**Background**

Workshops, laboratories and plating shops draw dilute acids and acidic cleaners, some of them oily, from canisters and drums. Tipping the container splashes people and floors. They need a drum hand pump: a hand-worked air pump that seals into the container's neck and presses the liquid out through a tap.

**Goals**

- Fit necks of 46 to 60 mm inside, including the G2 bung of a steel drum (56.7 mm), and stay put at 69 kPa.
- Empty canisters 400 mm deep and drums 850 mm deep, measured from the neck's face.
- Bring 2 litres of air space to 50 kPa in six strokes at most, with a push of no more than 200 N.
- Deliver at least 15 L/min of water at full pressure.
- Pour at least 90 mm out from the neck's centre, and also fill bottles with an 18 mm mouth.
- Open the tap with no more than 25 N. It must stay open for long fills, yet shut itself if let go part way.
- Let the pressure off by hand, without tools, before the pump is removed.

**Constraints**

- The weakest containers stand 69 kPa. The pump must never let them exceed it, even if a container left under pressure warms up.
- Use and storage at 0 to 40 °C.
- At most 280 mm above the neck with the plunger down, so that a canister goes under a shelf with its pump in place.
- At most 1 kg with everything supplied.
- 20,000 a year, at a middle price.
- We mould plastics, with plain side cores that draw square to the mould and no unscrewing cores. We also machine, weld, assemble and leak-test. Suppliers cover castings, sheet metal, turned parts, rubber, extrusions, springs, seals and fasteners.

## Design

**What the pressure asks for**

Filling 2 L of air space to 50 kPa takes 2 × 50/101 = 0.99 L of free air, or at least 165 mL a stroke. At 69 kPa a 60 mm neck pushes the pump out with 2,827 mm² × 0.069 = 195 N. A container shut at 50 kPa and 0 °C reaches about 72 kPa at 40 °C, so the relief valve must watch the container. One in the barrel, ahead of the check valve, would miss this.

**A short, wide barrel**

A 40 mm bore is easy to push, but 165 mL then needs a 131 mm stroke. That is 46 mm more than I use, and the parked pump would stand about 300 mm high. An 80 mm bore needs 289 N. I choose 64 mm at the mouth and 85 mm of stroke, which sweeps 265 mL.

The body is one PP moulding, and its bore keeps the 0.5° draft of a polished core, narrowing to 62.2 mm at the floor. A squeezed piston ring would drag differently along that taper. A 55 × 5 O-ring that floats in a deep groove follows it, and also serves as the intake valve. On the upstroke it lies on a notched lower flange and air passes behind it; on the downstroke it seals on the plain upper flange.

**Keeping acid out of the barrel**

Liquid rises through the centre of a manifold under the barrel, turns below the barrel floor and leaves sideways to the tap. Air goes down outside the dip tube, through the manifold's hollow shank. O-rings separate the two.

The check valve and the relief plug are the same rubber poppet on Ø5 seats (19.6 mm²). The check spring's 0.15 N gives 7.5 kPa. The relief spring's 1.1 N gives about 55 kPa, which leaves room for tolerance below 69.

The vent joins the check valve's well on the container side. Its knob clamps an O-ring that stands 0.4 mm proud, so on a 2 mm pitch a fifth of a turn frees it. Letting a nearly empty 200 L drum down from 15 kPa frees 30 L of air. One Ø1.5 hole (1.8 mm²) would take about six minutes, so the knob has six Ø2 holes and the duct is Ø5. The check valve covers about half of the duct's mouth; I count on 7 mm² in all, or about a minute and a half.

**Gripping a plain neck**

Screwed adapters would need one for every thread. A rubber cone at 5° a side, with friction of 0.3, would have to be pressed in with about 360 N to resist 195 N. A rubber sleeve that shortens and bulges grips with a screw's help instead.

A nut on a 56 × 3 thread pushes a clamp ring onto the sleeve's flange, and the sleeve's foot stands on a Ø43.5 lip. With greased faces (friction 0.1), 6 N·m over an effective 6.6 mm gives about 900 N. The ring is in halves because its hole is smaller than the lip. Keys stop it from turning on the rubber.

The nut has five turns, or 15 mm. The Ø44.4 sleeve already needs about 4.5 of them in a 52 mm neck (an estimate), so one sleeve can't reach 60 mm. Sleeves of Ø52.5 and Ø56.5 come with the pump.

**A tap that shuts itself**

A quarter-turn plug stays wherever it is left, so it fails the part-way rule. I use a spring-loaded washer on a raised seat. The spring shuts it with 36 N over 153 mm², enough for about 240 kPa.

The lever's heel rolls on the tap cap and draws the piston back 13.5 mm, where the spring pushes 63 N. The heel's arm stays under 15 mm and the tip is 66 mm from the pin, so the finger needs at most 63 × 15/66 = 14 N before friction. At 104° a flat on the lever rests on the cap and holds the tap open.

The spout leans outward by 19.5° and pours 102 mm from the axis. Pointing straight down from the same root it would pour only 85 mm out. Our side cores can't draw at that angle, so the spout is moulded apart and welded in on a conical saddle. A push-in reducer, Ø15.6 over its ribs, enters small bottles and is stored in a loop on the body.

**Reaching the bottom**

One long tube is awkward to store and wrong for canisters. Four 230 mm sections of Ø16 HDPE tube push into tapered sockets. Two reach a canister's bottom and four a drum's; the user saws the last one to suit.

**Materials against acid**

Stainless steel suffers in hydrochloric acid. PVDF resists more than PP but is twice as dense: about 430 g of mouldings would double and carry the pump past 1 kg. PP serves for the mouldings. Seals are FKM, because oily cleaners swell EPDM. Springs and screws are 316 stainless, outside the liquid.

**Moulds without unscrewing cores**

20,000 a year pays for moulds. Inside threads are stripped off their cores, so twice their depth stays within 5% of the diameter: 1 mm deep on the nut, 0.65 on the tap cap, 0.5 on the vent and plunger knobs. The piston and tap piston are split along their stems, which are ribbed or cored instead of solid. Drum seals and poppets are compression moulded, the tap washer is die-cut, and the tubes are extruded and sawn.

Bought parts are standard O-rings and four screws each of 2 × 18, 2.9 × 13 and 4.2 × 22 mm; the springs are coiled to order.

**Building it from the floor outward**

1. Stand the body on its mouth; drop in valves, springs and rings.
2. Fit the manifold and drive its screws from inside the barrel.
3. Run on the greased nut, slip in the ring halves and stretch the small seal over the lip.
4. Insert the greased piston; add cap, screws and plunger knob.
5. Fit the vent ring and knob.
6. Weld the spout to the tap body and screw the tap on while it is empty, so that a driver reaches every screw.
7. Add tap piston, spring and cap, then the lever and its pin, which is hot-staked.
8. Push on the tubes, stow the reducer and test for leaks and relief pressure.

**Checked against the brief**

- **Necks:** partly missed. 46–52, 53–56 and 56.7–60 mm are covered; the narrow gaps between are not assured. The larger sleeves must shrink to Ø51.8 and Ø55.8 to enter 52 and 56 mm necks; bulging 0.7 mm further may cost grip.
- **Hold at 69 kPa:** missed after long loading at 40 °C if the nut isn't retightened. Freshly tightened, to be tested: I estimate a wet grip of at least 1.35 times the thrust.
- **Depth:** met. Four sections reach 872 mm and two 408 mm with the nut fully tightened, before trimming; 850 and 400 are needed.
- **Strokes:** met, 0.99/0.265 = 3.7, so about four of the six allowed.
- **Push:** to be tested. (50 + 7.5) kPa on 3,140 mm² is 181 N, plus about 3 N of friction. The 16 N left below 200 must cover the check valve's flow loss and spring tolerance; if it doesn't, that spring must be softer.
- **Flow:** to be tested. Without the reducer the narrowest bore is about 11 mm, and I estimate 17 L/min.
- **Pouring distance and bottles:** met, 102 mm against 90, and Ø15.6 for an 18 mm mouth.
- **Tap effort:** met by calculation, 63 × (15 + 6)/66 = 20 N with heel friction, against 25. The rest allows pin and greased ring about 15 N at the piston. Shutting from part way: missed close to full travel, where friction at the heel (0.3 × 20 = 6 mm of arm) holds the lever. Its travel must end short of there, and a catch set by hand must hold it open. Staying open for long fills: not assured without that catch.
- **Pressure release:** met, within one turn, but slow on a nearly empty drum.
- **69 kPa limit:** to be tested, on every pump. By calculation the relief valve opens at about 55 kPa; it must also pass the air of hard pumping below 69.
- **0 to 40 °C:** to be tested, chiefly the rubber when cold.
- **Height:** met, 254 mm at worst against 280.
- **Mass:** met, about 760 g of the 1 kg allowed, with the spare seals.
- **Volume and price:** the processes suit 20,000 a year; the price is not costed, and must be before release.

**What stays open**

- A nearly empty drum needs patience: 200 L to 15 kPa takes about 110 strokes, and the vent needs about a minute and a half to empty it, or three minutes from 55 kPa. Undoing the nut meanwhile could throw out pump and acid, so the instructions must say to wait until the hissing stops. The nut also needs a lock that holds while there is pressure, which isn't drawn yet.
- PP creeps under the nut's load, so the nut wants retightening at inspections. Forgetting it could let the pump fly out, so the sleeves need more grip, perhaps more torque, to hold 69 kPa without it after long loading at 40 °C.
- The cap screws have only about 1 mm of PP on either side. The barrel wall is already 4 mm at the mouth and 5.9 mm at the floor, and a thicker one would sink. Whether they stand a hard pull on the plunger must be tried.
- The open lever is only just past centre; once oil has made the heel slippery, a knock of about 1.4 N at its tip shuts it, until the catch is added. The pivot pin also stays loaded while the tap is open.
- The check spring is bare 316 in acid vapour and needs an alloy that stands it, such as C-276. It also looks like the relief spring, so assembly must keep them apart.
- The vent ring has no undercut to keep it, and needs one if venting at 55 kPa dislodges it.
- The tap piston's parting line crosses its ring groove and must stay free of flash.

**Next**

The model that follows lacks the new sleeves and the lever's stop and catch; all three steps and the open points above hold up its release.

1. Redraw and test the sleeves, for grip and gaps.
2. Time the vent on a nearly empty drum.
3. Add the lever's stop and catch, and try with a dry heel whether it shuts from all along its travel.

design.py (build123d, millimetres) builds the pieces and their assembly, and ends with product, the parts list, where each made piece names the folder of its shop programs. Its other words: bodies: what moves as one, the first standing still; joins: how the copies of a body hold; joints: a tree, each at 0 in the pose drawn; stops: copies that meet at the end of a range; followers: pushed along until they touch; springs: their two ends; order: each copy with the way it comes from, and how far; show: about six seconds of the product at work; stands: false if it is held, hung or bolted down; mounted: what a wall, door or bench holds; beside: lies by the product; yearly: how many are made in a year; spec: the ratings, loads, sizes and flows of such a product. Part 1 of 2:

FILE: design.py
"""Air-pressure drum pump with a lever tap."""
from math import cos, radians, sin, tan

from build123d import *


WALL, RIB, DRAFT = 3, 2, 0.5
PLAY = 0.5  # running fits, on the diameter

# Threads (major diameter, pitch, depth), all moulded: as on a bottle cap, the inside ones strip off their cores
NUT_THREAD, TAP_THREAD, VENT_THREAD, KNOB_THREAD = (56, 3, 1), (26, 2, 0.65), (22, 2, 0.5), (20, 2, 0.5)
THREAD_TURNS, THREAD_START, THREAD_TAPER = 4, 1.8, 1

# O-rings (bore, cord)
LIQUID_RING, AIR_RING, VENT_RING = (15, 2), (12, 2), (12, 2)
GLAND, GLAND_L, LEAD_IN, LEAD_ANGLE = 1.6, 3, 1.3, 20  # for a 2 mm cord, squeezed 20%
POST_RING, POST_GLAND = (5, 1.5), 1.1  # a face seal round each manifold screw, squeezed 27%
TAP_RING, TAP_GROOVE_D, TAP_GROOVE_W, TAP_LAND_D = (14, 3.5), 14.2, 4.5, 19.8  # squeezed 16% shut and 13% open
PISTON_RING, GROOVE_D, SHUTTLE = (55, 5), 51, 1  # drawn free, 2 to 4% over the bore; fitted, it floats 0.5 or more off the root

# Screws for plastics (diameter, length) and their pilot holes
CAP_SCREW, TAP_SCREW, DECK_SCREW, PILOT = (2, 18), (2.9, 13), (4.2, 22), 0.8

# Body: heights are from its lower rim
BODY_D, BODY_H, SKIRT_D, PARTING = 74, 133, 70.5, 25
PAD_X, PAD_H, PAD_R, TAP_Z = 42, 28.5, 3.5, 17.5
PAD_W, PAD_FOOT_W = 37, 33  # a driver passes the tap's barrel and spout in line with each screw
HOLDER_X, HOLDER_D, HOLDER_TOP = 45, 15.6, 35.5
NUB_D, NUB_BITE, PAD_CORE_PINS = 1.6, 0.05, [(7.8, -9.8), (7.8, 9.8)]
BORE, FLOOR = 64, PARTING + 2.5  # at the mouth: the bore keeps the draft of its polished core
DECK, POST_GRID, POST_D, POST_FLOOR = 3, (32, 27), 12.5, 5  # where body and manifold meet
WATERWAY, LIQUID_DUCT_W, SPIGOT_H = 12, 20, 6
PORT_D, WELL_D, CHECK_Y, RELIEF_Y = 5, 9, -17.5, 15
VENT_END, VENT_BORE_L, DUCT_D, DUCT_Z = 49.5, 14.5, 5, 21.8

# Cap and plunger
CAP_D, CAP_RIM, CAP_CROWN, CAP_EDGE = 74.5, 10.5, 12.8, 0.8
GUIDE_D, GUIDE_TIP, GUIDE_H = 33.5, 31.2, 33
CAP_SCREW_R, CAP_SCREW_Z, CAP_SPIGOT_D, CRUSH_RIBS, PEG_D, SLEEVE_BORE = 34, 5, BORE - 1, 8, 1.6, 27.5
STEM_D, STEM_T, FLARE_D, KNOB_Z = 25, 3.8, 12, 197.5
KNOB_D, KNOB_H, HUB_D, HUB_H = 60, 13.3, 25.4, 3.7
KNOB_CROWN = [(KNOB_D / 2 - 0.1, 9, 1.5), (24.5, 9.9), (23.8, 10.8), (19, 11.3, 10), (13.5, 13, 10), (0, KNOB_H)]
KNOB_DEPTH, KNOB_RIBS, KNOB_TURNS = KNOB_H - WALL - 0.5, 8, 2.5
STROKE, RAISED, PISTON_D, PISTON_H, NOTCHES = 85, 20, 61.7, 13, 6
PISTON_Z, GROOVE_W = FLOOR + RAISED, PISTON_RING[1] + SHUTTLE
STEM_L = KNOB_Z - PISTON_Z
STUD_TOP = STEM_L + KNOB_DEPTH

# Valves: one poppet serves as check valve and as relief plug
POPPET_AF, POPPET_H, POPPET_LIFT, SPIGOT_TOP = 7.2, 3.5, 2.5, DECK + SPIGOT_H

# Vent knob
VENT_KNOB_D, VENT_KNOB_L, VENT_RIBS = 29, 14.5, 6
BLEED_D, BLEEDS, BLEED_R, BLEED_ANGLE = 2, 6, 9.1, 222

# Neck seal
NUT_D, NUT_H, NUT_RIM = 96, 48, 3.3
COLLAR_D, STEP_D, STEP_H = 61.5, 83, 16.5
FINS, FIN_H, FIN_T = 12, 34, 3.6
SEAL_FLANGE_D, SEAL_FLANGE_H = 70, 7
# Sleeves (outside, wall, foot) in FKM of 60 Shore A; 6 Nm on the greased nut gives the 900 N that set them
SMALL_SEAL = (44.4, 4, 6)  # necks to 52, in 2 to 4.5 turns
MEDIUM_SEAL = (52.5, 4, 10)  # necks to 56, in 2 to 3 turns
LARGE_SEAL = (56.5, 4.5, 11)  # a drum's G2 bung (ISO 228-1, 56.7 inside) and necks to 60, in 1.5 to 3 turns
SEAL_L, SEAL_NOSE_D, SEAL_NOSE, SEAL_STRETCH, NUT_TURNS = 30, 42, 8, 1, 5
HEAD_H, SHANK_D, SHANK_WALL, LIP_D, LIP_H, LIP_R = 30, 32, 2.8, 43.5, 10, 1.5
RING_D, RING_H, RING_HUB_H, THRUST_D, RING_KEY_H, RECESS_H = 75, 10, 12.5, 63, 1.8, STEP_H - WALL
NUT_Z, NUT_STOP = DECK - NUT_H, TAP_Z - LIQUID_DUCT_W / 2
RING_Z = NUT_Z + RECESS_H - RING_H
LIP_Z = RING_Z - SEAL_FLANGE_H - SEAL_L
SEAL_FREE = RING_Z - LIP_Z + 0.6  # holds the clamp ring against the nut until that is backed off

# Dip tube: four sections reach the bottom of a 200 litre drum, two that of a canister
TUBES, TUBE_D, TUBE_WALL, TUBE_L = 4, 16, 1.5, 230  # vacuum sized, 0 to 0.15 over
SOCKET_D, SOCKET_L, SOCKET_GRIP, FOOT_H = 20.5, 22, 0.25, 10
TUBE_TOP, GALLERY_Z = DECK - WALL, -17  # the shank's bore ends in an air gallery round the socket's mouth
TUBE_ENDS = [TUBE_TOP - TUBE_L - k * (TUBE_L + RIB) for k in range(TUBES)]
*JOINT_Z, FOOT_Z = TUBE_ENDS

# Tap: z runs outward from the pad, x is up
FLANGE_T, NECK_D, NECK_L, BARREL_D, BARREL_L = 4.5, 18.5, 35, 28, 81.5
SPOUT_Z, SPOUT_ANGLE, SPOUT_D, SPOUT_L = 43.5, 19.5, 20, 49.5
HOOK_Z, EJECTOR_D, EJECTOR_PADS = 72, 6, [(NECK_D, 9.5), (BARREL_D, 63.5)]
HOOK = [(-1, 0), (3.2, 0, 0.6), (3.2, -4.5, 1), (2.5, -6, 1.5), (3.5, -10, 1), (6.5, -10, 1), (6.5, 3.7, 2), (-1, 8.2)]
HOOK_W, CHAMBER_D, CHAMBER_Z, SEAT_Z, TAP_END = 8, 19.6, 39, 41, BARREL_L + 17
KEY_D, KEY_END, ROD_D, ROD_AF, TAP_RING_Z, TAP_SPRING_Z = 3.4, 60, 13, 10.5, 64.8, 69
WASHER_D, WASHER_T, WASHER_HOLE, WASHER_Z = 15.5, 3, 4.5, SEAT_Z - 0.4
TAP_CAP_D, TAP_CAP_L, TAP_CAP_CONE, TAP_CAP_RIBS = 33, 25, 8.5, 8
TAP_CAP_DEPTH, TAP_RIDGE = TAP_CAP_L - WALL - 1, {"start": 5, "turns": 5}
PIN_D, PIN_SINK_D, LEVER_BACK, LEVER_FRONT, LEVER_LEAN, TAP_LIFT = 4.5, 5.7, 7.2, 8, 14, 13.5
PIN_HOLE, LEVER_W, LEVER_WEB = PIN_D + 0.2, 22, LEVER_FRONT - (ROD_AF + PLAY) / 2
LEVER_SLACK = 1  # the lever's back falls away from the cap, so it can't hold the washer off its seat
KNEE_H, BLADE_L, BLADE_T, BLADE_LEAN = 20.5, 52.5, 5.6, 47
PIN_Z = BARREL_L + TAP_CAP_L + LEVER_BACK
REDUCER_D, REDUCER_TAIL, REDUCER_STEP, REDUCER_NOSE_D, REDUCER_NOSE, REDUCER_RIBS = 12, 35, 17, 12.6, 16.5, 6

# Springs (wire, outside, active coils, free length, fitted length)
TAP_SPRING = (1.6, 17, 8, 53, BARREL_L + TAP_CAP_L - WALL - TAP_SPRING_Z)  # shuts with 36 N
CHECK_SPRING = (0.45, 7.6, 10, 14, PARTING - SPIGOT_TOP - POPPET_H)  # opens at 7.5 kPa
RELIEF_SPRING = (0.5, 7.6, 7, 17.5, PARTING - SPIGOT_TOP - POPPET_H)  # opens at about 55 kPa

TAP = Location((-PAD_X, 0, TAP_Z), (0, -90, 0))
VENT = Location((0, -VENT_END, PARTING), (90, 0, 0))
SPOUT = Location((0, 0, SPOUT_Z), (0, SPOUT_ANGLE - 90, 0))
TAP_SCREW_AT = [(z - TAP_Z, side * (w / 2 - PAD_R)) for z, w in ((PAD_R, PAD_FOOT_W), (PAD_H - PAD_R, PAD_W)) for side in (-1, 1)]
DECK_SCREW_AT = GridLocations(*POST_GRID, 2, 2).locations
CAP_SCREW_AT = PolarLocations(CAP_SCREW_R, 4, 45).locations
CHECK_AT, RELIEF_AT = (0, CHECK_Y), (0, RELIEF_Y)


def leaning(along, across, angle, origin=(0, 0)):
    """A point of the lever's profile, measured along and across a line that leans toward the pump."""
    s, c = sin(radians(angle)), cos(radians(angle))
    return origin[0] + along * c + across * s, origin[1] + across * c - along * s


TOE, KNEE = leaning(-LEVER_BACK - TAP_LIFT, LEVER_FRONT, LEVER_LEAN), leaning(KNEE_H, LEVER_FRONT, LEVER_LEAN)


def outline(*corners, plane=Plane.XZ):
    """A closed sketch through corners (u, v) or (u, v, radius)."""
    with BuildSketch(plane) as sketch:
        with BuildLine():
            Polyline([c[:2] for c in corners], close=True)
        make_face()
        for u, v, radius in (c for c in corners if len(c) == 3):
            fillet(sketch.vertices().sort_by_distance((u, v))[0], radius)
    return sketch.sketch


def drafted(d, start, end, draft=DRAFT, mode=Mode.ADD):
    """A round boss, d across at height start, that narrows toward end."""
    length = abs(end - start)
    with Locations(Location((0, 0, (start + end) / 2), (180 * (end < start), 0, 0))):
        if draft:
            Cone(d / 2, d / 2 - length * tan(radians(draft)), length, mode=mode)
        else:
            Cylinder(d / 2, length, mode=mode)


def cored(d, start, end, draft=DRAFT):
    """A hole, d across at height start, that narrows toward end."""
    drafted(d, start, end, draft, Mode.SUBTRACT)


def thinned(width, start, end, draft=DRAFT):
    """Drafts the piece's two sides: it is width across y at height start, and narrows toward end."""
    narrow = width / 2 - abs(end - start) * tan(radians(draft))
    wedge = outline((-width / 2, start), (width / 2, start), (narrow, end), (-narrow, end), plane=Plane.YZ)
    extrude(wedge, 100, both=True, mode=Mode.INTERSECT)


def cross(d, t):
    """Four ribs within a circle; the pair along y is drafted."""
    with BuildSketch() as sketch:
        Rectangle(d + 1, t)
        with PolarLocations(0, 2):
            Trapezoid(t, d / 2 + 1, 90 - DRAFT, align=(Align.CENTER, Align.MIN))
        with Locations(Rot(0, 0, 45)):
            Circle(d / 2, mode=Mode.INTERSECT)
    return sketch.sketch


def grip_rib(d, length):
    with BuildPart() as rib:
        revolve(outline((0, 0), (d / 2, 0), (d / 2 - 0.15, length, 0.9), (0, length)))
    return rib.part


def thread(d, pitch, depth, start=THREAD_START, turns=THREAD_TURNS, inside=False, taper=THREAD_TAPER):
    """A right-hand ridge with 30 degree flanks and a crowned crest. An inside one lies just under its mate, as when tightened."""
    way, root, z = (-1, d / 2 + depth / 5, start - 0.46 * pitch) if inside else (1, d / 2 - depth, start)
    flank = [(way * h, 0.225 * pitch + (0.6 * depth - h) * tan(radians(30))) for h in (-0.2, 0.9 * depth)]
    section = [*flank, (way * depth, 0), *[(h, -w) for h, w in flank[::-1]]]
    r = root - z * tan(radians(taper))
    helix, halves = Edge.make_helix(pitch, turns * pitch, r, (0, 0, z), angle=-taper), round(2 * turns)
    with BuildPart() as ridge:
        sweep(outline(*[(r + h, z + w) for h, w in section]), Wire([helix.trim(k / halves, (k + 1) / halves) for k in range(halves)]), is_frenet=True)
    add(ridge.part)


def threaded_boss(d, pitch, depth, length, **ridge):
    """It stands on z = 0, where its cap's mouth comes to lie."""
    drafted(d - 2 * depth, 0, length, THREAD_TAPER)
    thread(d, pitch, depth, **ridge)


def threaded_hole(d, pitch, depth, length, **ridge):
    """Its mouth is at z = 0; it clears the boss's crest by a fifth of the thread's depth."""
    cored(d + 2 * depth / 5, 0, length, THREAD_TAPER)
    thread(d, pitch, depth, inside=True, **ridge)


def spigot(d, start, way):
    """Carries an O-ring, which slips on over its chamfered end; way is 1 for up and -1 for down."""
    shoulder = start + way * (SPIGOT_H - LEAD_IN)
    drafted(d, shoulder, start, -DRAFT)
    drafted(d, shoulder, start + way * SPIGOT_H, LEAD_ANGLE)


def gland(d, start, way, mode=Mode.SUBTRACT):
    """Takes a spigot's O-ring, which its chamfered mouth leads in."""
    drafted(d + 2 * GLAND, start, start + way * GLAND_L, 0, mode)
    drafted(d + 2 * GLAND, start + way * LEAD_IN, start, -LEAD_ANGLE, mode)


def tube_socket():
    """A self-holding taper behind a lead-in: the dip tube's end wedges and seals in it."""
    r, mouth = (TUBE_D - SOCKET_GRIP) / 2, SOCKET_L - RIB
    with BuildPart() as socket:
        revolve(outline((0, 0), (r, 0), (r + mouth * tan(radians(DRAFT)), mouth), ((TUBE_D + 1) / 2, SOCKET_L), (0, SOCKET_L)))
    return socket.part


def pad_outline(crown=0):
    """The face on which tap and body meet, in the tap's frame; crown drafts its top and bottom."""
    top, bottom, wide, narrow = PAD_H - TAP_Z, -TAP_Z, PAD_W / 2 + 0.3, PAD_FOOT_W / 2 - 0.3
    corners = [(bottom, -narrow, PAD_R), (top, -wide, PAD_R), (top + crown, 0), (top, wide, PAD_R), (bottom, narrow, PAD_R), (bottom - crown, 0)]
    return outline(*corners, plane=Plane.XY)


def vent_boss():
    d, _, depth = VENT_THREAD
    mouth = WALL - VENT_KNOB_L
    with BuildPart() as boss:
        drafted(d - 2 * depth, mouth, -VENT_BORE_L - 1, 0)
        with Locations((0, 0, mouth)):
            threaded_boss(*VENT_THREAD, -mouth)
    return boss.part


def tap_port():
    """Coring, waterway, gland and screw pilots behind the pad."""
    with BuildPart() as port:
        with BuildSketch():
            offset(pad_outline(), -RIB)
            Circle(LIQUID_RING[0] / 2 + GLAND + RIB, mode=Mode.SUBTRACT)
            with Locations(TAP_SCREW_AT):
                Circle(PAD_R, mode=Mode.SUBTRACT)
            split(bisect_by=Plane.YZ.offset(WALL), keep=Keep.BOTTOM)
            with Locations(PAD_CORE_PINS):
                Circle(1.4)
        extrude(amount=SPIGOT_H + 1, dir=(0, 0, -1), taper=1)
        drafted(LIQUID_RING[0] + PLAY, 0, -PAD_X, 1)
        gland(LIQUID_RING[0], 0, -1, Mode.ADD)
        with Locations(TAP_SCREW_AT):
            drafted(PILOT * TAP_SCREW[0], 0, FLANGE_T - TAP_SCREW[1] - 0.7)
    return port.part


def vent_port():
    """The vent boss's hollow and gland, and the duct to the check valve's well."""
    with BuildPart() as port:
        drafted(VENT_RING[0], 0, -VENT_BORE_L)
        drafted(VENT_RING[0] + 2 * VENT_RING[1] - 0.4, 0, -GLAND, 0)  # keeps hold of the ring while the vent is open
        with Locations((0, DUCT_Z - PARTING)):
            drafted(DUCT_D, -VENT_BORE_L, -CHECK_Y - VENT_END)
    return port.part


def holder():
    """A loop on the barrel that carries the spout reducer."""
    tail = REDUCER_D / 2 - (HOLDER_TOP - PARTING) * tan(radians(DRAFT))
    with BuildPart() as loop:
        with BuildSketch(Plane.XY.offset(PARTING)):
            Circle(HOLDER_D / 2)
            Rectangle(10, 11, align=(Align.MAX, Align.CENTER))
            Circle((REDUCER_D + PLAY) / 2 - 0.1, mode=Mode.SUBTRACT)
            Rectangle(10, 6.5, align=(Align.MAX, Align.CENTER), mode=Mode.SUBTRACT)
        extrude(amount=HOLDER_TOP - PARTING, taper=DRAFT)
        with PolarLocations(tail - NUB_BITE + NUB_D / 2, 3):  # three nubs grip its tail
            drafted(NUB_D, PARTING, HOLDER_TOP)
    return loop.part


def make_body():
    r, room = BODY_D / 2, SKIRT_D / 2 - 2.3
    top = r - (BODY_H - PARTING) * tan(radians(DRAFT))
    with BuildPart() as body:
        revolve(outline((0, 0), (SKIRT_D / 2, 0), (r, PARTING), (top, BODY_H), (0, BODY_H)))
        revolve(outline((0.3 - r, PARTING - 0.6), (-r - 0.3, PARTING), (0.3 - r, PARTING + 0.6)), revolution_arc=90)  # seam from pad to vent
        extrude(TAP * pad_outline(), PAD_X - room + WALL, dir=(1, 0, 0))
        add(VENT * vent_boss())
        add(Pos(HOLDER_X, 0) * holder())
        # Hollow underside with the liquid duct, vent duct, valve wells and screw posts
        cored(2 * room, 0, PARTING)
        for half, z, plane in ((LIQUID_DUCT_W / 2, TAP_Z, Plane.XZ.rotated((0, 0, -90))), (DUCT_D / 2 + RIB, DUCT_Z, Plane.XZ)):
            duct = outline((-half, z - half, half - 0.2), (half, z - half, half - 0.2), (half + 0.3, PARTING), (-half - 0.3, PARTING), plane=plane)
            extrude(duct, room + 1, dir=plane.z_dir)
        drafted(LIQUID_RING[0] + 7.5, PARTING, DECK)
        with Locations(CHECK_AT, RELIEF_AT):
            drafted(WELL_D + 2 * WALL, DECK, PARTING, -DRAFT)
        with BuildSketch(Plane.XY.offset(PARTING)):
            for post in DECK_SCREW_AT:  # a rib ties each post to the skirt
                SlotCenterPoint(1.3 * post.position, post.position, WALL)
        extrude(amount=NUT_STOP - PARTING, taper=DRAFT)
        with Locations(DECK_SCREW_AT):  # hollow posts guide the screws, which clamp only their floors
            drafted(POST_D, PARTING, DECK)
            cored(2 * DECK_SCREW[0], DECK + POST_FLOOR, FLOOR, -DRAFT)
            cored(DECK_SCREW[0] + 0.3, DECK, DECK + POST_FLOOR)
            cored(POST_RING[0] + 2 * POST_RING[1], DECK, DECK + POST_GLAND, 0)
        # Liquid passage
        cored(LIQUID_RING[0] + PLAY, DECK, PARTING)
        gland(LIQUID_RING[0], DECK, 1)
        add(TAP * tap_port(), mode=Mode.SUBTRACT)
        # Air passages: check valve's seat, relief valve's exhaust slot, vent
        with Locations(CHECK_AT):
            spigot(AIR_RING[0], DECK, -1)
            cored(WELL_D + 0.1, DECK - SPIGOT_H, PARTING)
            cored(PORT_D, PARTING, FLOOR, 0)
        with Locations(RELIEF_AT):
            cored(WELL_D, DECK, PARTING)
        with BuildSketch(Plane.XY.offset(DECK)):
            with Locations(RELIEF_AT):
                Rectangle(WALL, WELL_D, align=(Align.CENTER, Align.MIN))
        extrude(amount=2 * SPIGOT_H, taper=1, mode=Mode.SUBTRACT)
        add(VENT * vent_port(), mode=Mode.SUBTRACT)
        # Barrel, with the pilots for the cap's screws and peg
        cored(BORE, BODY_H, FLOOR)
        with Locations(CAP_SCREW_AT):
            cored(PILOT * CAP_SCREW[0], BODY_H, BODY_H + CAP_SCREW_Z - CAP_SCREW[1] - 1)
        with Locations((0, CAP_SCREW_R)):
            cored(PEG_D + 0.4, BODY_H, BODY_H - WALL - PLAY)
    return body.part


def make_body_cap():
    rim, sleeve, pilot = CAP_D / 2, SLEEVE_BORE / 2, CAP_SPIGOT_D / 2
    stop, roof = FLOOR + PISTON_H + STROKE - BODY_H, CAP_RIM - 2.5  # the sleeve ends the upstroke
    with BuildPart() as cap:
        revolve(outline((rim - RIB, 0), (rim, 0, CAP_EDGE), (rim - 0.2, CAP_RIM, 2), (GUIDE_D / 2, CAP_CROWN, 2.5), (GUIDE_TIP / 2, GUIDE_H, 1.5),
                        (0, GUIDE_H), (0, GUIDE_H - WALL), (sleeve - 0.6, GUIDE_H - WALL), (sleeve, stop), (sleeve + RIB, stop),
                        (sleeve + RIB + 0.3, CAP_CROWN - WALL, 1), (rim - RIB - 0.2, roof, 0.8)))
        # A spigot, centred in the bore by crush ribs, takes the stem's side load off the screws
        revolve(outline((pilot - RIB + 0.2, -SPIGOT_H), (pilot - 0.1, -SPIGOT_H, 0.8), (pilot + 0.15, roof + 1), (pilot - RIB, roof + 1)))
        with PolarLocations(BORE / 2 - 1.1, CRUSH_RIBS, 180 / CRUSH_RIBS):
            add(Location((0, 0, roof + 1), (180, 0, 0)) * grip_rib(2.4, roof + SPIGOT_H))
        with Locations(CAP_SCREW_AT):
            with Locations((-1, 0)):
                drafted(7, roof + 1, 0, 1)
            cored(2 * CAP_SCREW[0] + 0.2, CAP_CROWN, CAP_SCREW_Z)
            cored(CAP_SCREW[0] + 0.4, 0, CAP_SCREW_Z)
        with BuildSketch(Pos(0, CAP_SCREW_R - 0.5, roof + 1)):  # a rib carries the peg that lines up the screw holes
            Rectangle(PEG_D + 0.6, 5)
        extrude(amount=-roof - 1, taper=DRAFT)
        with Locations((0, CAP_SCREW_R)):
            drafted(PEG_D, 0, -WALL)
        # The stem's slot, whose middle passes the stud and lets the air in
        extrude(Pos(0, 0, GUIDE_H) * cross(STEM_D + PLAY, STEM_T + PLAY), -WALL, mode=Mode.SUBTRACT)
        cored(KNOB_THREAD[0] + PLAY, GUIDE_H - WALL, GUIDE_H)
    return cap.part


def piston_notches():
    """On the upstroke the ring lies on the lower flange, and air passes inside it and out through these."""
    with BuildPart() as notches:
        with BuildSketch():
            with PolarLocations(GROOVE_D / 2 - 1, NOTCHES, 30):
                Rectangle(10, 12, align=(Align.MIN, Align.CENTER))
        extrude(amount=WALL + 0.5, taper=3)
    return notches.part

def stud_hollow():
    with BuildPart() as hollow:
        drafted(KNOB_THREAD[0] - 2 * WALL, STUD_TOP, STEM_L + WALL + PLAY, 1)
        drafted(5, STUD_TOP, STEM_L - 5)
    return hollow.part

def make_piston():
    land, root, shelf = PISTON_D / 2, GROOVE_D / 2, WALL + GROOVE_W
    with BuildPart() as stud:
        threaded_boss(*KNOB_THREAD, KNOB_DEPTH, turns=KNOB_TURNS)
        drafted(KNOB_THREAD[0] - 2 * KNOB_THREAD[2], 0, -0.5, 85)
    with BuildPart() as piston:
        # Grooved disc, hollow and ribbed underneath; on the downstroke the ring seals on its upper flange
        revolve(outline((root - WALL, 0), (land - 1.2, 0), (land, 1.2), (land, WALL - 0.15), (root, WALL + 0.25), (root, shelf - 0.25),
                        (land, shelf + 0.15), (land, shelf + WALL), (0, PISTON_H + 0.75), (0, PISTON_H - WALL), (root - WALL - 0.3, shelf, 1)))
        extrude(Pos(0, 0, shelf + 1.5) * cross(2 * root - WALL, 2.5), -GROOVE_W, taper=1)
        add(piston_notches(), mode=Mode.SUBTRACT)
        # Cross-ribbed stem, flaring into the knob's stud
        with BuildSketch(Plane.XY.offset(shelf + WALL)) as ribs:
            add(cross(STEM_D, STEM_T))
            fillet(ribs.vertices(), 1)
        extrude(amount=STEM_L - shelf - WALL)
        drafted(FLARE_D, STEM_L, STEM_L - 10, 20)
        add(Pos(0, 0, STEM_L) * stud.part)
        add(stud_hollow(), mode=Mode.SUBTRACT)
    return piston.part


def make_plunger_knob():
    rim, hub = KNOB_D / 2, HUB_D / 2
    with BuildPart() as rib:
        extrude(outline((hub - 1, 7), (rim - 2, 5), (rim - 2, 8), (hub - 1, 11)), RIB / 2, both=True)
    with BuildPart() as knob:
        revolve(outline((0, 0), (hub - 0.1, 0), (hub + 0.1, 9.8, 0.8), (rim - 3.2, 6.6, 0.8), (rim - WALL, HUB_H), (rim, HUB_H, 1.5), *KNOB_CROWN))
        with PolarLocations(0, KNOB_RIBS):
            add(rib.part)
        threaded_hole(*KNOB_THREAD, KNOB_DEPTH, turns=KNOB_TURNS)
        cored(KNOB_THREAD[0] - 2 * WALL, KNOB_DEPTH, KNOB_H - WALL, 45)  # leaves a seat that presses on the stud's end
    return knob.part


def air_ports():
    """The check valve's socket and the relief port: both open sideways into the manifold's hollow shank."""
    bed = DECK - HEAD_H + WALL
    with BuildPart() as ports:
        with Locations(CHECK_AT):
            drafted(AIR_RING[0] + PLAY, DECK, bed)
        with Locations(RELIEF_AT):
            drafted(PORT_D, SPIGOT_TOP, bed)
    return ports.part


def make_manifold():
    d, pitch, depth = NUT_THREAD
    root, shank, under = d / 2 - depth, SHANK_D / 2, DECK - HEAD_H
    bed, end, bore, mouth = under + WALL, LIP_Z - LIP_H, shank - SHANK_WALL, TUBE_TOP - SOCKET_L
    with BuildPart() as guides:  # four ribs funnel the dip tube into its socket
        extrude(Pos(0, 0, GALLERY_Z) * cross(2 * bore + 1, RIB), mouth - SOCKET_L - GALLERY_Z, taper=DRAFT)
        drafted(TUBE_D + 1, mouth, mouth - SOCKET_L, -12, Mode.SUBTRACT)
    with BuildPart() as manifold:
        revolve(outline((0, end), (shank - SEAL_STRETCH, end), (LIP_D / 2, LIP_Z - 1.2), (LIP_D / 2, LIP_Z - 0.2, 0.4), (shank, LIP_Z + 0.2, LIP_R),
                        (shank, under - 1, LIP_R), (root, under), (root, DECK), (root - 2.1, DECK), (root - 2.5, bed), (bore + 1.5, bed),
                        (bore + 1.3, GALLERY_Z + RIB), (SOCKET_D / 2 + 0.3, GALLERY_Z + RIB), (SOCKET_D / 2, DECK), (0, DECK)))
        with Locations((0, 0, under)):  # two keys stop the clamp ring turning
            Box(WALL, SHANK_D + 2 * RING_KEY_H, under - RING_Z + NUT_TURNS * pitch, align=(Align.CENTER, Align.CENTER, Align.MAX))
        with Locations(CHECK_AT):
            drafted(AIR_RING[0] + PLAY + 2 * WALL, bed, DECK)
            gland(AIR_RING[0], DECK, -1)
        with Locations(RELIEF_AT):
            drafted(PORT_D + 2 * WALL, bed, DECK)
            spigot(WELL_D - 2 * PLAY, DECK, 1)
        with BuildSketch(Plane.XY.offset(bed)):
            for post in DECK_SCREW_AT:  # ribs lead the nut's thrust from the screw bosses into the shank
                SlotCenterPoint(0.7 * post.position, post.position, RIB)
        extrude(amount=DECK - bed, taper=DRAFT)
        with Locations(DECK_SCREW_AT):
            drafted(POST_D - RIB, bed, DECK)
            cored(PILOT * DECK_SCREW[0], DECK, bed)
        # Air runs down the shank, outside the dip tube's socket; a flute leads to the relief port
        cored(2 * bore, end, GALLERY_Z)
        with Locations((0, RELIEF_Y - PORT_D / 2 - 1)):
            cored(PORT_D, end, GALLERY_Z)
        drafted(SOCKET_D, GALLERY_Z, mouth, 1)
        add(Rot(0, 0, 45) * guides.part)
        add(Location((0, 0, TUBE_TOP), (180, 0, 0)) * tube_socket(), mode=Mode.SUBTRACT)
        spigot(LIQUID_RING[0], DECK, 1)
        cored(WATERWAY, SPIGOT_TOP, TUBE_TOP)
        add(air_ports(), mode=Mode.SUBTRACT)
        # The check valve's spring and stem stand on a cross that spans its well, and the air passes between the arms
        extrude(Location((*CHECK_AT, bed), (0, 0, 45)) * cross(WELL_D, RIB), SPIGOT_TOP - bed, taper=DRAFT)
        thread(*NUT_THREAD, under + pitch / 2, HEAD_H / pitch - 1, taper=0)
    return manifold.part


def make_poppet():
    """Its cone meets the seat at z = 0; air passes the flats, and the stem limits the lift."""
    with BuildPart() as poppet:
        drafted(PORT_D + 2, 1, -1.2, 45)
        with BuildSketch(Plane.XY.offset(POPPET_H)):
            Circle(WELL_D / 2 - PLAY)
            Rectangle(POPPET_AF, POPPET_AF, mode=Mode.INTERSECT)
        extrude(amount=1 - POPPET_H)
        extrude(Pos(0, 0, POPPET_H) * cross(PORT_D + 1.2, 1.6), RELIEF_SPRING[-1] - POPPET_LIFT)
    return poppet.part


def make_vent_knob():
    r, depth = VENT_KNOB_D / 2, VENT_KNOB_L - WALL
    with BuildPart() as knob:
        revolve(outline((0, 0), (r, 0), (r - 0.6, VENT_KNOB_L, 1.2), (0, VENT_KNOB_L)))
        with PolarLocations(r - 0.2, VENT_RIBS, 30):
            add(grip_rib(2.4, depth + 1))
        # Raised arc on the face, and the bleed holes beyond its end
        with BuildSketch(Plane.XY.offset(VENT_KNOB_L)):
            with BuildLine(mode=Mode.PRIVATE) as arc:
                CenterArc((0, 0), BLEED_R, 55, 140)
            SlotArc(arc.wire(), 1)
        extrude(amount=0.6)
        with PolarLocations(BLEED_R, BLEEDS, BLEED_ANGLE, 180):
            cored(BLEED_D, VENT_KNOB_L, depth, 0)
        threaded_hole(*VENT_THREAD, depth)
    return knob.part


def make_expander_nut():
    d, pitch, depth = NUT_THREAD
    rim, step, collar, length = NUT_D / 2, STEP_D / 2, COLLAR_D / 2, NUT_H - RECESS_H
    with BuildPart() as fin:
        extrude(outline((collar - 1, 1), (rim - 0.2, 1), (rim - 1.6, FIN_H - 1.2, 4), (collar - 1, FIN_H)), FIN_T, both=True)
        thinned(FIN_T, 0, NUT_H)
        fillet(fin.edges().filter_by(lambda e: abs(e.center().Y) > 1 and e.center().X > collar and e.center().Z > NUT_RIM), 1)
    with BuildPart() as nut:
        revolve(outline((0, 0), (rim, 0), (rim - 0.04, NUT_RIM, 0.6), (step + 0.1, NUT_RIM, 0.8), (step - 0.2, STEP_H, 3.5),
                        (collar + 0.3, STEP_H, 0.8), (collar, NUT_H), (0, NUT_H)))
        with PolarLocations(0, FINS):
            add(fin.part)
        cored(RING_D + PLAY, RECESS_H, 0, -1)  # keeps the clamp ring's halves together
        with Locations((0, 0, RECESS_H)):  # the thread lies in the collar above the fins, which can stretch as it strips
            threaded_hole(d + 2 * (length - pitch) * tan(radians(THREAD_TAPER)), pitch, depth, length, start=length - (THREAD_TURNS + 0.5) * pitch)
    return nut.part


def make_clamp_ring_half():
    """Keyed to the shank; the nut slides on its raised rim, and its flat underside presses the seal."""
    inner, thrust, outer = (SHANK_D + PLAY) / 2, THRUST_D / 2, RING_D / 2
    with BuildPart() as half:
        revolve(outline((inner, 0), (outer, 0), (outer - 0.1, WALL, 0.8), (thrust + 0.15, WALL, 0.8), (thrust, RING_H, 0.4),
                        (thrust - 4, RING_H), (inner + 5, RING_HUB_H), (inner + 0.15, RING_HUB_H, 0.8)))
        split(bisect_by=Plane.ZX.rotated((-1, 0, 0)))
        with BuildSketch(Plane.XY.offset(RING_HUB_H)):
            Circle(thrust - WALL)
            Circle(inner + RING_KEY_H + RIB, mode=Mode.SUBTRACT)
            with PolarLocations(0, 3, 45, 135):
                Rectangle(RING_D, RIB, mode=Mode.SUBTRACT)
            split(bisect_by=Plane.ZX.offset(WALL))
        extrude(amount=WALL - RING_HUB_H, taper=1, mode=Mode.SUBTRACT)
        with BuildSketch(Plane.XY.offset(RING_HUB_H)):
            Rectangle(WALL + 2 * PLAY, SHANK_D + 2 * RING_KEY_H + 2 * PLAY)
        extrude(amount=-RING_HUB_H, taper=1, mode=Mode.SUBTRACT)
    return half.part


def make_drum_seal(d, wall, foot):
    """Before the nut is tightened. The thick foot stays on the lip and spreads the hollow sleeve against the neck."""
    bore, sleeve, flange, top = (SHANK_D - SEAL_STRETCH) / 2, d / 2, SEAL_FLANGE_D / 2, SEAL_FREE
    with BuildPart() as seal:
        revolve(outline((bore, 0, LIP_R), (SEAL_NOSE_D / 2, 0), (sleeve, SEAL_NOSE, 3), (sleeve, SEAL_L, 1), (flange, SEAL_L, 1), (flange, top),
                        (sleeve - wall, top), (sleeve - wall, foot + 5, 2), (bore, foot, 1)))
    return seal.part


def make_sleeve(d, bore, length):
    with BuildPart() as sleeve:
        drafted(d, 0, length, 0)
        cored(bore, 0, length, 0)
    return sleeve.part


def make_dip_tube():
    return make_sleeve(TUBE_D, TUBE_D - 2 * TUBE_WALL, TUBE_L)


def make_tube_connector():
    end, fin = RIB / 2 + SOCKET_L, SOCKET_D / 2 + 4
    with BuildPart() as connector:  # its fins guide the joint through the neck
        extrude(cross(2 * SOCKET_D, RIB), end, taper=1)
        revolve(outline((0, 0), (fin, 0), (fin - 0.1, WALL, 5), (TUBE_D / 2 + 1, end), (0, end)), mode=Mode.INTERSECT)
        drafted(SOCKET_D, 0, end, 1)
        add(Pos(0, 0, RIB / 2) * tube_socket(), mode=Mode.SUBTRACT)
        cored(TUBE_D - 2 * TUBE_WALL, 0, end, -2)
        mirror(about=Plane.XY)
    return connector.part


def make_tube_foot():
    with BuildPart() as foot:  # four legs keep the inlet off the bottom
        drafted(SOCKET_D, -RIB, SOCKET_L, 1)
        drafted(SOCKET_D, -RIB, -FOOT_H, 1)
        add(tube_socket(), mode=Mode.SUBTRACT)
        cored(TUBE_D - 2 * TUBE_WALL, -RIB, 0, -2)
        cored(TUBE_D, -FOOT_H, -RIB, 1)
        extrude(Pos(0, 0, -FOOT_H) * cross(2 * SOCKET_D, 8), FOOT_H - WALL, taper=3, mode=Mode.SUBTRACT)
    return foot.part


def tap_barrel():
    neck, r = NECK_D / 2, BARREL_D / 2
    with BuildPart() as barrel:
        revolve(outline((0, 0), (neck, 0), (neck, NECK_L, 4), (r, CHAMBER_Z - 1, 3), (r, BARREL_L), (0, BARREL_L)))
    return barrel.part


def spout_socket():
    """A cone that leans half as far as the spout, so that socket and spigot leave their moulds and press on each other all round."""
    with BuildPart() as socket:  # this shop's side cores draw only square to the mould, so the spout is a weld-in saddle
        with Locations(SPOUT * Location((0, 0, BARREL_D / 2 - 1), (0, -SPOUT_ANGLE / 2, 0))):
            drafted(SPOUT_D - 1.5, 5.5, -6.5, SPOUT_ANGLE / 2 + 5)
    return socket.part


def make_tap_body():
    web_end = SPOUT_Z - SPOUT_D / 2 / cos(radians(SPOUT_ANGLE))
    with BuildPart() as web:
        extrude(outline((0, 1), (-TAP_Z, 1), (-TAP_Z, web_end + TAP_Z * tan(radians(SPOUT_ANGLE))), (0, web_end)), WALL / 2, both=True)
    with BuildPart() as hook:
        extrude(outline(*HOOK), HOOK_W / 2, both=True, taper=1)
        fillet(hook.edges().filter_by(lambda e: abs(e.center().Y) > 1), 0.6)
        with Locations(Location((1.8, 0, 3.4), (-90, 0, 0))):
            cored(WALL, HOOK_W / 2, 0, 1)  # the root is cored out from the far side
    with BuildPart() as flange:
        extrude(pad_outline(0.2), FLANGE_T + 1, dir=(0, 0, 1))
        roof = outline((-PAD_W, 0), (PAD_W, 0), (PAD_W, FLANGE_T - 0.2), (0, FLANGE_T + 0.12), (-PAD_W, FLANGE_T - 0.2), plane=Plane.YZ)
        extrude(roof, PAD_H, both=True, mode=Mode.INTERSECT)
    with BuildPart() as tap:
        add([tap_barrel(), flange.part, web.part, Pos(BARREL_D / 2, 0, HOOK_Z) * hook.part])
        with Locations((0, 0, BARREL_L)):
            threaded_boss(*TAP_THREAD, TAP_END - BARREL_L, **TAP_RIDGE)
        spigot(LIQUID_RING[0], 0, -1)
        with Locations(TAP_SCREW_AT):
            cored(TAP_SCREW[0] + 0.4, 0, FLANGE_T)
        for across, z in EJECTOR_PADS:
            with Locations(Location((0, 0, z), (90, 0, 0))):
                cored(EJECTOR_D, across / 2 - 0.55, across, 0)
        # Chamber, raised seat and the two keys that guide the piston
        add(spout_socket(), mode=Mode.SUBTRACT)
        cored(CHAMBER_D, CHAMBER_Z, TAP_END, -DRAFT)
        drafted(WATERWAY + 3.4, CHAMBER_Z, SEAT_Z, 20)
        with PolarLocations(CHAMBER_D / 2, 2, 90):
            drafted(KEY_D, CHAMBER_Z, KEY_END)
        cored(WATERWAY + 0.3, -SPIGOT_H, SEAT_Z)
    return tap.part


def spout_bore():
    """The reducer's tail wedges in this taper, about 23 mm deep."""
    with BuildPart() as bore:
        drafted(REDUCER_D - 0.2, SPOUT_L, 0)
    return bore.part


def make_spout():
    with BuildPart() as saddle:
        add(tap_barrel())
        add(spout_socket(), mode=Mode.SUBTRACT)
        drafted(CHAMBER_D + 2, 0, BARREL_L, 0)  # the spigot stops short, so that the weld's bead stays out of the bore
    with BuildPart() as spout:
        drafted(SPOUT_D, 5, SPOUT_L)
        fillet(spout.edges().sort_by(Axis.Z)[-1], 1)
        add([SPOUT.inverse() * saddle.part, spout_bore()], mode=Mode.SUBTRACT)
    return spout.part


def stem_hollow():
    with BuildPart() as hollow:
        drafted(6, PIN_Z + ROD_AF / 2, KEY_END + WALL)
    return hollow.part


def make_tap_piston():
    rim, land, root, flat = CHAMBER_D / 2 - 0.15, TAP_LAND_D / 2, TAP_GROOVE_D / 2, ROD_AF / 2
    head, front, back = WASHER_Z + WASHER_T, TAP_RING_Z - TAP_GROOVE_W / 2, TAP_RING_Z + TAP_GROOVE_W / 2
    with BuildPart() as piston:
        # Stem, flatted and rounded about the pivot to clear the lever's web
        extrude(outline((-flat, back), (flat, back), (flat, PIN_Z + flat, flat - 0.1), (-flat, PIN_Z + flat, flat - 0.1)), ROD_D, both=True, taper=1)
        drafted(ROD_D, back, PIN_Z + ROD_D, 0, Mode.INTERSECT)
        # Button for the washer, and the head that runs on the keys
        revolve(outline((0, WASHER_Z - 2.5), (1.5, WASHER_Z - 2.5), (3.3, WASHER_Z - 0.7), (3.3, WASHER_Z), (WASHER_HOLE / 2, WASHER_Z),
                        (WASHER_HOLE / 2, head - 0.3), (rim, head + 0.15), (rim, head + 2.4), (0, head + WALL)))
        with PolarLocations(CHAMBER_D / 2, 2, 90):
            cored(KEY_D + PLAY, head - 1, head + WALL, 0)
        extrude(Pos(0, 0, head + 1) * cross(ROD_D, 2.5), KEY_END - head + 1)
        # Ring groove and spring seat
        revolve(outline((0, KEY_END), (land, KEY_END + 1), (land, front - 0.15), (root, front), (root, back), (land, back + 0.15),
                        (land, TAP_SPRING_Z - 0.1), (0, TAP_SPRING_Z + 0.3)))
        add(stem_hollow(), mode=Mode.SUBTRACT)
        with Locations((0, 0, PIN_Z)), Locations(Plane.XZ, Plane.ZX):
            cored(PIN_HOLE, RIB / 2, ROD_D, -DRAFT)
    return piston.part


def make_tap_washer():
    return make_sleeve(WASHER_D, WASHER_HOLE, WASHER_T)


def make_tap_cap():
    r = TAP_CAP_D / 2
    with BuildPart() as cap:
        revolve(outline((0, 0), (BARREL_D / 2 + 0.2, 0), (r, TAP_CAP_CONE), (r - 0.5, TAP_CAP_L, 2.5), (0, TAP_CAP_L)))
        with PolarLocations(r - 0.2, TAP_CAP_RIBS):
            add(Pos(0, 0, TAP_CAP_CONE) * grip_rib(2.8, 7.7))
        cored(TAP_SPRING[1] + PLAY, TAP_CAP_DEPTH, TAP_CAP_L - WALL, 0)  # spring seat
        cored(ROD_D + PLAY, TAP_CAP_DEPTH, TAP_CAP_L, 0)
        threaded_hole(*TAP_THREAD, TAP_CAP_DEPTH, **TAP_RIDGE)
    return cap.part


def pivot_hole():
    with BuildPart() as hole:
        drafted(PIN_HOLE, ROD_D / 2, LEVER_W / 2, 0)
        drafted(PIN_SINK_D, LEVER_W / 2, LEVER_W / 2 - 2, 30)
    return hole.part


def lever_channel():
    """Room for the stem between the cheeks; it leaves the knee solid and deepens again under the blade."""
    toe, shin = [leaning(along, LEVER_FRONT - LEVER_WEB, LEVER_LEAN) for along in (-2 * KNEE_H, KNEE_H / 3)]
    knee, tip = leaning(0, -BLADE_T - 1, BLADE_LEAN, KNEE), leaning(BLADE_L - 6, -LEVER_WEB, BLADE_LEAN, KNEE)
    with BuildPart() as channel:
        extrude(outline(toe, (*shin, 2.5), knee, tip, (tip[0] + 3, -BLADE_L), (toe[0], -BLADE_L)), LEVER_W, both=True)
        thinned(ROD_D + PLAY, LEVER_FRONT + TAP_LIFT, -BLADE_L, -DRAFT)
    return channel.part


def make_tap_lever():
    """About the pivot. The heel lifts the piston; past centre, the flat end rests on the cap."""
    heel = leaning(-LEVER_BACK - TAP_LIFT, -6, LEVER_LEAN)
    tip, under, throat = [leaning(*p, BLADE_LEAN, KNEE) for p in ((BLADE_L, 0), (BLADE_L, -BLADE_T), (0, -BLADE_T))]
    with BuildPart() as lever:
        extrude(outline((*TOE, 1.5), (*heel, 6), (-12, LEVER_SLACK - LEVER_BACK, 12), (15.5, -LEVER_BACK, 1.5), (*throat, 1.2),
                        (*under, 2.5), (*tip, 2.5), (*KNEE, 5)), LEVER_W, both=True)
        thinned(LEVER_W, TOE[1], -BLADE_L)
        fillet(lever.edges().filter_by(lambda e: abs(e.center().Y) > 1), 1)
        add(lever_channel(), mode=Mode.SUBTRACT)
        with Locations(Plane.XZ, Plane.ZX):
            add(pivot_hole(), mode=Mode.SUBTRACT)
    return lever.part


def make_pivot_pin():
    """One countersunk head is moulded; the other is hot-staked after fitting."""
    r, head, end = PIN_D / 2, PIN_SINK_D / 2 - 0.2, LEVER_W / 2
    with BuildPart() as pin:
        revolve(outline((0, 0), (r, 0), (r, end - 1.05), (head, end - 0.35), (r - 0.2, end), (0, end)))
        mirror(about=Plane.XY)
    return pin.part

def make_spout_reducer():
    tail, nose = REDUCER_D / 2, REDUCER_NOSE_D / 2
    with BuildPart() as reducer:
        revolve(outline((0, -REDUCER_TAIL), (tail - 0.45, -REDUCER_TAIL, 0.4), (tail - 0.25, -REDUCER_STEP), (tail - 0.15, -REDUCER_STEP), (tail, 0),
                        (nose + 0.2, 0), (nose - 0.1, REDUCER_NOSE, 1.4), (0, REDUCER_NOSE)))
        with PolarLocations(nose + 0.3, REDUCER_RIBS, 30):
            add(grip_rib(2.4, 11.5))
        cored(8.5, REDUCER_NOSE, -REDUCER_TAIL, 1)
    return reducer.part

def make_spring(wire, outside, coils, free, fitted):
    return make_sleeve(outside, outside - 2 * wire, fitted)


def make_o_ring(bore, cord):
    with BuildPart() as ring:
        Torus((bore + cord) / 2, cord / 2)
    return ring.part


def make_screw(d, length):
    with BuildPart() as screw:
        revolve(outline((0, -length), (0.1 * d, -length), (d / 2, 0.8 * d - length), (d / 2, 0), (0.95 * d, 0), (0.95 * d, 0.8 * d, 0.55 * d), (0, 0.8 * d)))
        extrude(Pos(0, 0, 0.8 * d) * cross(d, 0.25 * d), -0.5 * d, mode=Mode.SUBTRACT)
    return screw.part


BASE = FOOT_H - FOOT_Z  # height of the body's lower rim
PUMP = Pos(0, 0, BASE)
SPARE_X, SPARE_Y = 45, 95  # the two seals that aren't fitted stand behind the tube's foot

if __name__ == "__main__":
    half, tube, connector = make_clamp_ring_half(), make_dip_tube(), make_tube_connector()
    liquid_ring, post_ring = make_o_ring(*LIQUID_RING), make_o_ring(*POST_RING)
    cap_screw, tap_screw, deck_screw = make_screw(*CAP_SCREW), make_screw(*TAP_SCREW), make_screw(*DECK_SCREW)
    assembly = Compound(children=[
        PUMP * make_body(),  # Body-1
        PUMP * Pos(0, 0, BODY_H) * make_body_cap(),  # Body cap-1
        *[PUMP * Pos(0, 0, BODY_H + CAP_SCREW_Z) * place * cap_screw for place in CAP_SCREW_AT],  # Cap screw
        PUMP * Pos(0, 0, PISTON_Z) * make_piston(),  # Piston-1
        PUMP * Pos(0, 0, PISTON_Z + WALL + GROOVE_W - PISTON_RING[1] / 2) * make_o_ring(*PISTON_RING),  # Piston O-ring-1
        PUMP * Pos(0, 0, KNOB_Z) * make_plunger_knob(),  # Plunger knob-1
        PUMP * make_manifold(),  # Manifold-1
        *[PUMP * Pos(0, 0, DECK + POST_GLAND / 2) * place * post_ring for place in DECK_SCREW_AT],  # Post O-ring
        *[PUMP * Pos(0, 0, DECK + POST_FLOOR) * place * deck_screw for place in DECK_SCREW_AT],  # Manifold screw
        PUMP * Pos(0, 0, DECK + GLAND_L / 2) * liquid_ring,  # Liquid O-ring-1
        PUMP * Pos(*CHECK_AT, DECK - GLAND_L / 2) * make_o_ring(*AIR_RING),  # Air O-ring-1
        PUMP * Location((*CHECK_AT, PARTING), (180, 0, 0)) * make_poppet(),  # Check valve-1
        PUMP * Pos(*CHECK_AT, SPIGOT_TOP) * make_spring(*CHECK_SPRING),  # Check spring-1
        PUMP * Pos(*RELIEF_AT, SPIGOT_TOP) * make_poppet(),  # Relief plug-1
        PUMP * Pos(*RELIEF_AT, SPIGOT_TOP + POPPET_H) * make_spring(*RELIEF_SPRING),  # Relief spring-1
        PUMP * VENT * Pos(0, 0, -GLAND / 2) * make_o_ring(*VENT_RING),  # Vent O-ring-1
        PUMP * VENT * Pos(0, 0, WALL - VENT_KNOB_L) * make_vent_knob(),  # Vent knob-1
        PUMP * Pos(0, 0, NUT_Z) * make_expander_nut(),  # Expander nut-1
        *[PUMP * Location((0, 0, RING_Z), (0, 0, turn)) * half for turn in (0, 180)],  # Clamp ring half
        PUMP * Pos(0, 0, LIP_Z) * make_drum_seal(*SMALL_SEAL),  # Drum seal-1
        Location((SPARE_X, SPARE_Y, SEAL_FREE), (180, 0, 0)) * make_drum_seal(*MEDIUM_SEAL),  # Medium drum seal-1
        Location((-SPARE_X, SPARE_Y, SEAL_FREE), (180, 0, 0)) * make_drum_seal(*LARGE_SEAL),  # Large drum seal-1
        *[PUMP * Pos(0, 0, z) * tube for z in TUBE_ENDS],  # Dip tube
        *[PUMP * Pos(0, 0, z - RIB / 2) * connector for z in JOINT_Z],  # Tube connector
        PUMP * Pos(0, 0, FOOT_Z) * make_tube_foot(),  # Tube foot-1
        PUMP * TAP * make_tap_body(),  # Tap body-1
        PUMP * TAP * SPOUT * make_spout(),  # Spout-1
        PUMP * TAP * Pos(0, 0, -GLAND_L / 2) * liquid_ring,  # Liquid O-ring-2
        *[PUMP * TAP * Pos(*place, FLANGE_T) * tap_screw for place in TAP_SCREW_AT],  # Tap screw
        PUMP * TAP * make_tap_piston(),  # Tap piston-1
        PUMP * TAP * Pos(0, 0, WASHER_Z) * make_tap_washer(),  # Tap washer-1
        PUMP * TAP * Pos(0, 0, TAP_RING_Z) * make_o_ring(*TAP_RING),  # Tap O-ring-1
        PUMP * TAP * Pos(0, 0, TAP_SPRING_Z) * make_spring(*TAP_SPRING),  # Tap spring-1
        PUMP * TAP * Pos(0, 0, BARREL_L) * make_tap_cap(),  # Tap cap-1
        PUMP * TAP * Pos(0, 0, PIN_Z) * make_tap_lever(),  # Tap lever-1
        PUMP * TAP * Location((0, 0, PIN_Z), (90, 0, 0)) * make_pivot_pin(),  # Pivot pin-1
        PUMP * Pos(HOLDER_X, 0, HOLDER_TOP) * make_spout_reducer(),  # Spout reducer-1
    ])

GREEN, BLACK, DARK_GREEN = "#2fd843 plastic", "#20222e plastic", "#1f5c30 rubber"
FKM, SPRING_WIRE = ("rubber FKM", DARK_GREEN), ("stainless steel 316", "stainless steel")
NUT_BACK = 360 * (NUT_STOP - DECK) / NUT_THREAD[1]
LEVER_OPEN, LEVER_PRESSED = 90 + LEVER_LEAN, -30.5  # pulled out it stays open; pressed in until the blade meets the cap, it flows only while held
SHANK_MOUTH = [TUBE_D / 2 + 2.5, 0, BASE + LIP_Z]
SPOUT_MOUTH = (PUMP * TAP * SPOUT * Pos(0, 0, SPOUT_L - REDUCER_D)).position
BLEED_MOUTH = (PUMP * VENT * Rot(0, 0, BLEED_ANGLE) * Pos(BLEED_R, 0, WALL - 0.5)).position
SPARE_SEALS = ["Medium drum seal-1", "Large drum seal-1"]
RISER = [f"{name}-{k + 1}" for k in range(TUBES) for name in ("Dip tube", "Tube connector")][:-1] + ["Tube foot-1"]
UP, DOWN, LEFT, RIGHT, FRONT = [0, 0, 1], [0, 0, -1], [-1, 0, 0], [1, 0, 0], [0, -1, 0]


def at(z, x=0, y=0):
    return [x, y, BASE + z]


def on_tap(z):
    return at(TAP_Z, -PAD_X - z)


def copies(name, count):
    return [f"{name}-{k + 1}" for k in range(count)]


def put(what, way, travel, **how):
    return {"put": what if isinstance(what, list) else [what], "from": way, "travel": travel, **how}


def joint(name, kind, place, axis, span, on="frame", **how):
    return {"name": name, "type": kind, "on": on, "moves": name, "at": place, "axis": axis, "range": span, **how}


def flow(medium, inlet, outlet, valve, opening, **how):
    return {"of": medium, "bar": 0.55, "in": inlet, "out": outlet, "open": {valve: opening}, "shut": {valve: 0}, **how}


def made(name, material="PP", finish=GREEN, folder=None, **how):
    return {name: {"folder": folder or name.lower().replace(" ", "_"), "material": material, "finish": finish, **how}}


def o_ring(name, size):
    return {name: {"bought": "ORING {}x{}".format(*size), "material": "rubber FKM", "finish": DARK_GREEN}}


def screw(name, size):
    return {name: {"bought": "TAPPING {}x{}".format(*size), "material": "stainless steel 316", "finish": "stainless steel"}}


product = {
    "name": "Drum hand pump",
    "yearly": 20000,
    "pieces": {
        **made("Body", finish=BLACK), **made("Vent knob", finish=BLACK), **made("Manifold", finish=BLACK),
        **made("Body cap"), **made("Piston"), **made("Plunger knob"), **made("Expander nut"), **made("Clamp ring half"),
        **made("Tap body"), **made("Spout"), **made("Tap piston"), **made("Tap cap"), **made("Tap lever"), **made("Pivot pin", set=True),
        **made("Spout reducer"), **made("Tube connector"), **made("Tube foot"), **made("Dip tube", "HDPE", "white plastic"),
        **made("Drum seal", *FKM), **made("Medium drum seal", *FKM), **made("Large drum seal", *FKM), **made("Tap washer", *FKM),
        **made("Check valve", *FKM, "poppet"), **made("Relief plug", *FKM, "poppet"),
        **made("Tap spring", *SPRING_WIRE), **made("Check spring", *SPRING_WIRE), **made("Relief spring", *SPRING_WIRE),
        **o_ring("Piston O-ring", PISTON_RING), **o_ring("Tap O-ring", TAP_RING), **o_ring("Liquid O-ring", LIQUID_RING),
        **o_ring("Air O-ring", AIR_RING), **o_ring("Vent O-ring", VENT_RING), **o_ring("Post O-ring", POST_RING),
        **screw("Cap screw", CAP_SCREW), **screw("Tap screw", TAP_SCREW), **screw("Manifold screw", DECK_SCREW),
    },
    "stands": False,
    "mounted": ["Drum seal-1"],  # wedged in the neck of the user's container
    "beside": SPARE_SEALS,
    "bodies": {
        "frame": ["Body-1"],
        "plunger": ["Piston-1", "Plunger knob-1"],
        "intake": ["Piston O-ring-1"],
        "check": ["Check valve-1"],
        "relief": ["Relief plug-1"],
        "tap": ["Tap piston-1", "Tap washer-1", "Tap O-ring-1"],
        "lever": ["Tap lever-1", "Pivot pin-1"],
        "vent": ["Vent knob-1"],
        "nut": ["Expander nut-1"],
        "clamp": copies("Clamp ring half", 2),
        "reducer": ["Spout reducer-1"],
    },
    "joins": [
        ["Spout-1", "Tap body-1", "weld"],  # fused with a shaped hot tool
        ["Pivot pin-1", "Tap lever-1", "stake"],
        *[[lower, upper, "press"] for upper, lower in zip(["Manifold-1", *RISER], RISER)],
    ],
    "joints": [
        joint("plunger", "slide", at(PISTON_Z), UP, [-RAISED, STROKE - RAISED], holds_by=["Piston O-ring-1", "Body-1"]),
        joint("intake", "slide", at(PISTON_Z), DOWN, [0, SHUTTLE], "plunger", holds_by=["Piston O-ring-1", "Body-1"]),
        joint("check", "slide", at(PARTING, *CHECK_AT), DOWN, [0, POPPET_LIFT]),
        joint("relief", "slide", at(SPIGOT_TOP, *RELIEF_AT), UP, [0, POPPET_LIFT]),
        joint("tap", "slide", on_tap(KEY_END), LEFT, [0, TAP_LIFT + 0.2]),
        joint("lever", "hinge", on_tap(PIN_Z), FRONT, [LEVER_PRESSED, LEVER_OPEN], "tap", holds_by=["Tap lever-1", "Tap cap-1"]),
        joint("vent", "screw", at(PARTING, 0, -VENT_END), FRONT, [0, 360 * 5], pitch=VENT_THREAD[1], comes_out=True, holds_by=["Vent O-ring-1", "Vent knob-1"]),
        joint("nut", "screw", at(DECK), UP, [-360 * NUT_TURNS, NUT_BACK], pitch=NUT_THREAD[1]),  # a lead angle of 1 degree locks itself
        joint("clamp", "slide", at(RING_Z), DOWN, [0, NUT_TURNS * NUT_THREAD[1]]),
        joint("reducer", "slide", at(HOLDER_TOP, HOLDER_X), UP, [0, REDUCER_TAIL + 1], loose=True),  # from here it goes into the spout
    ],
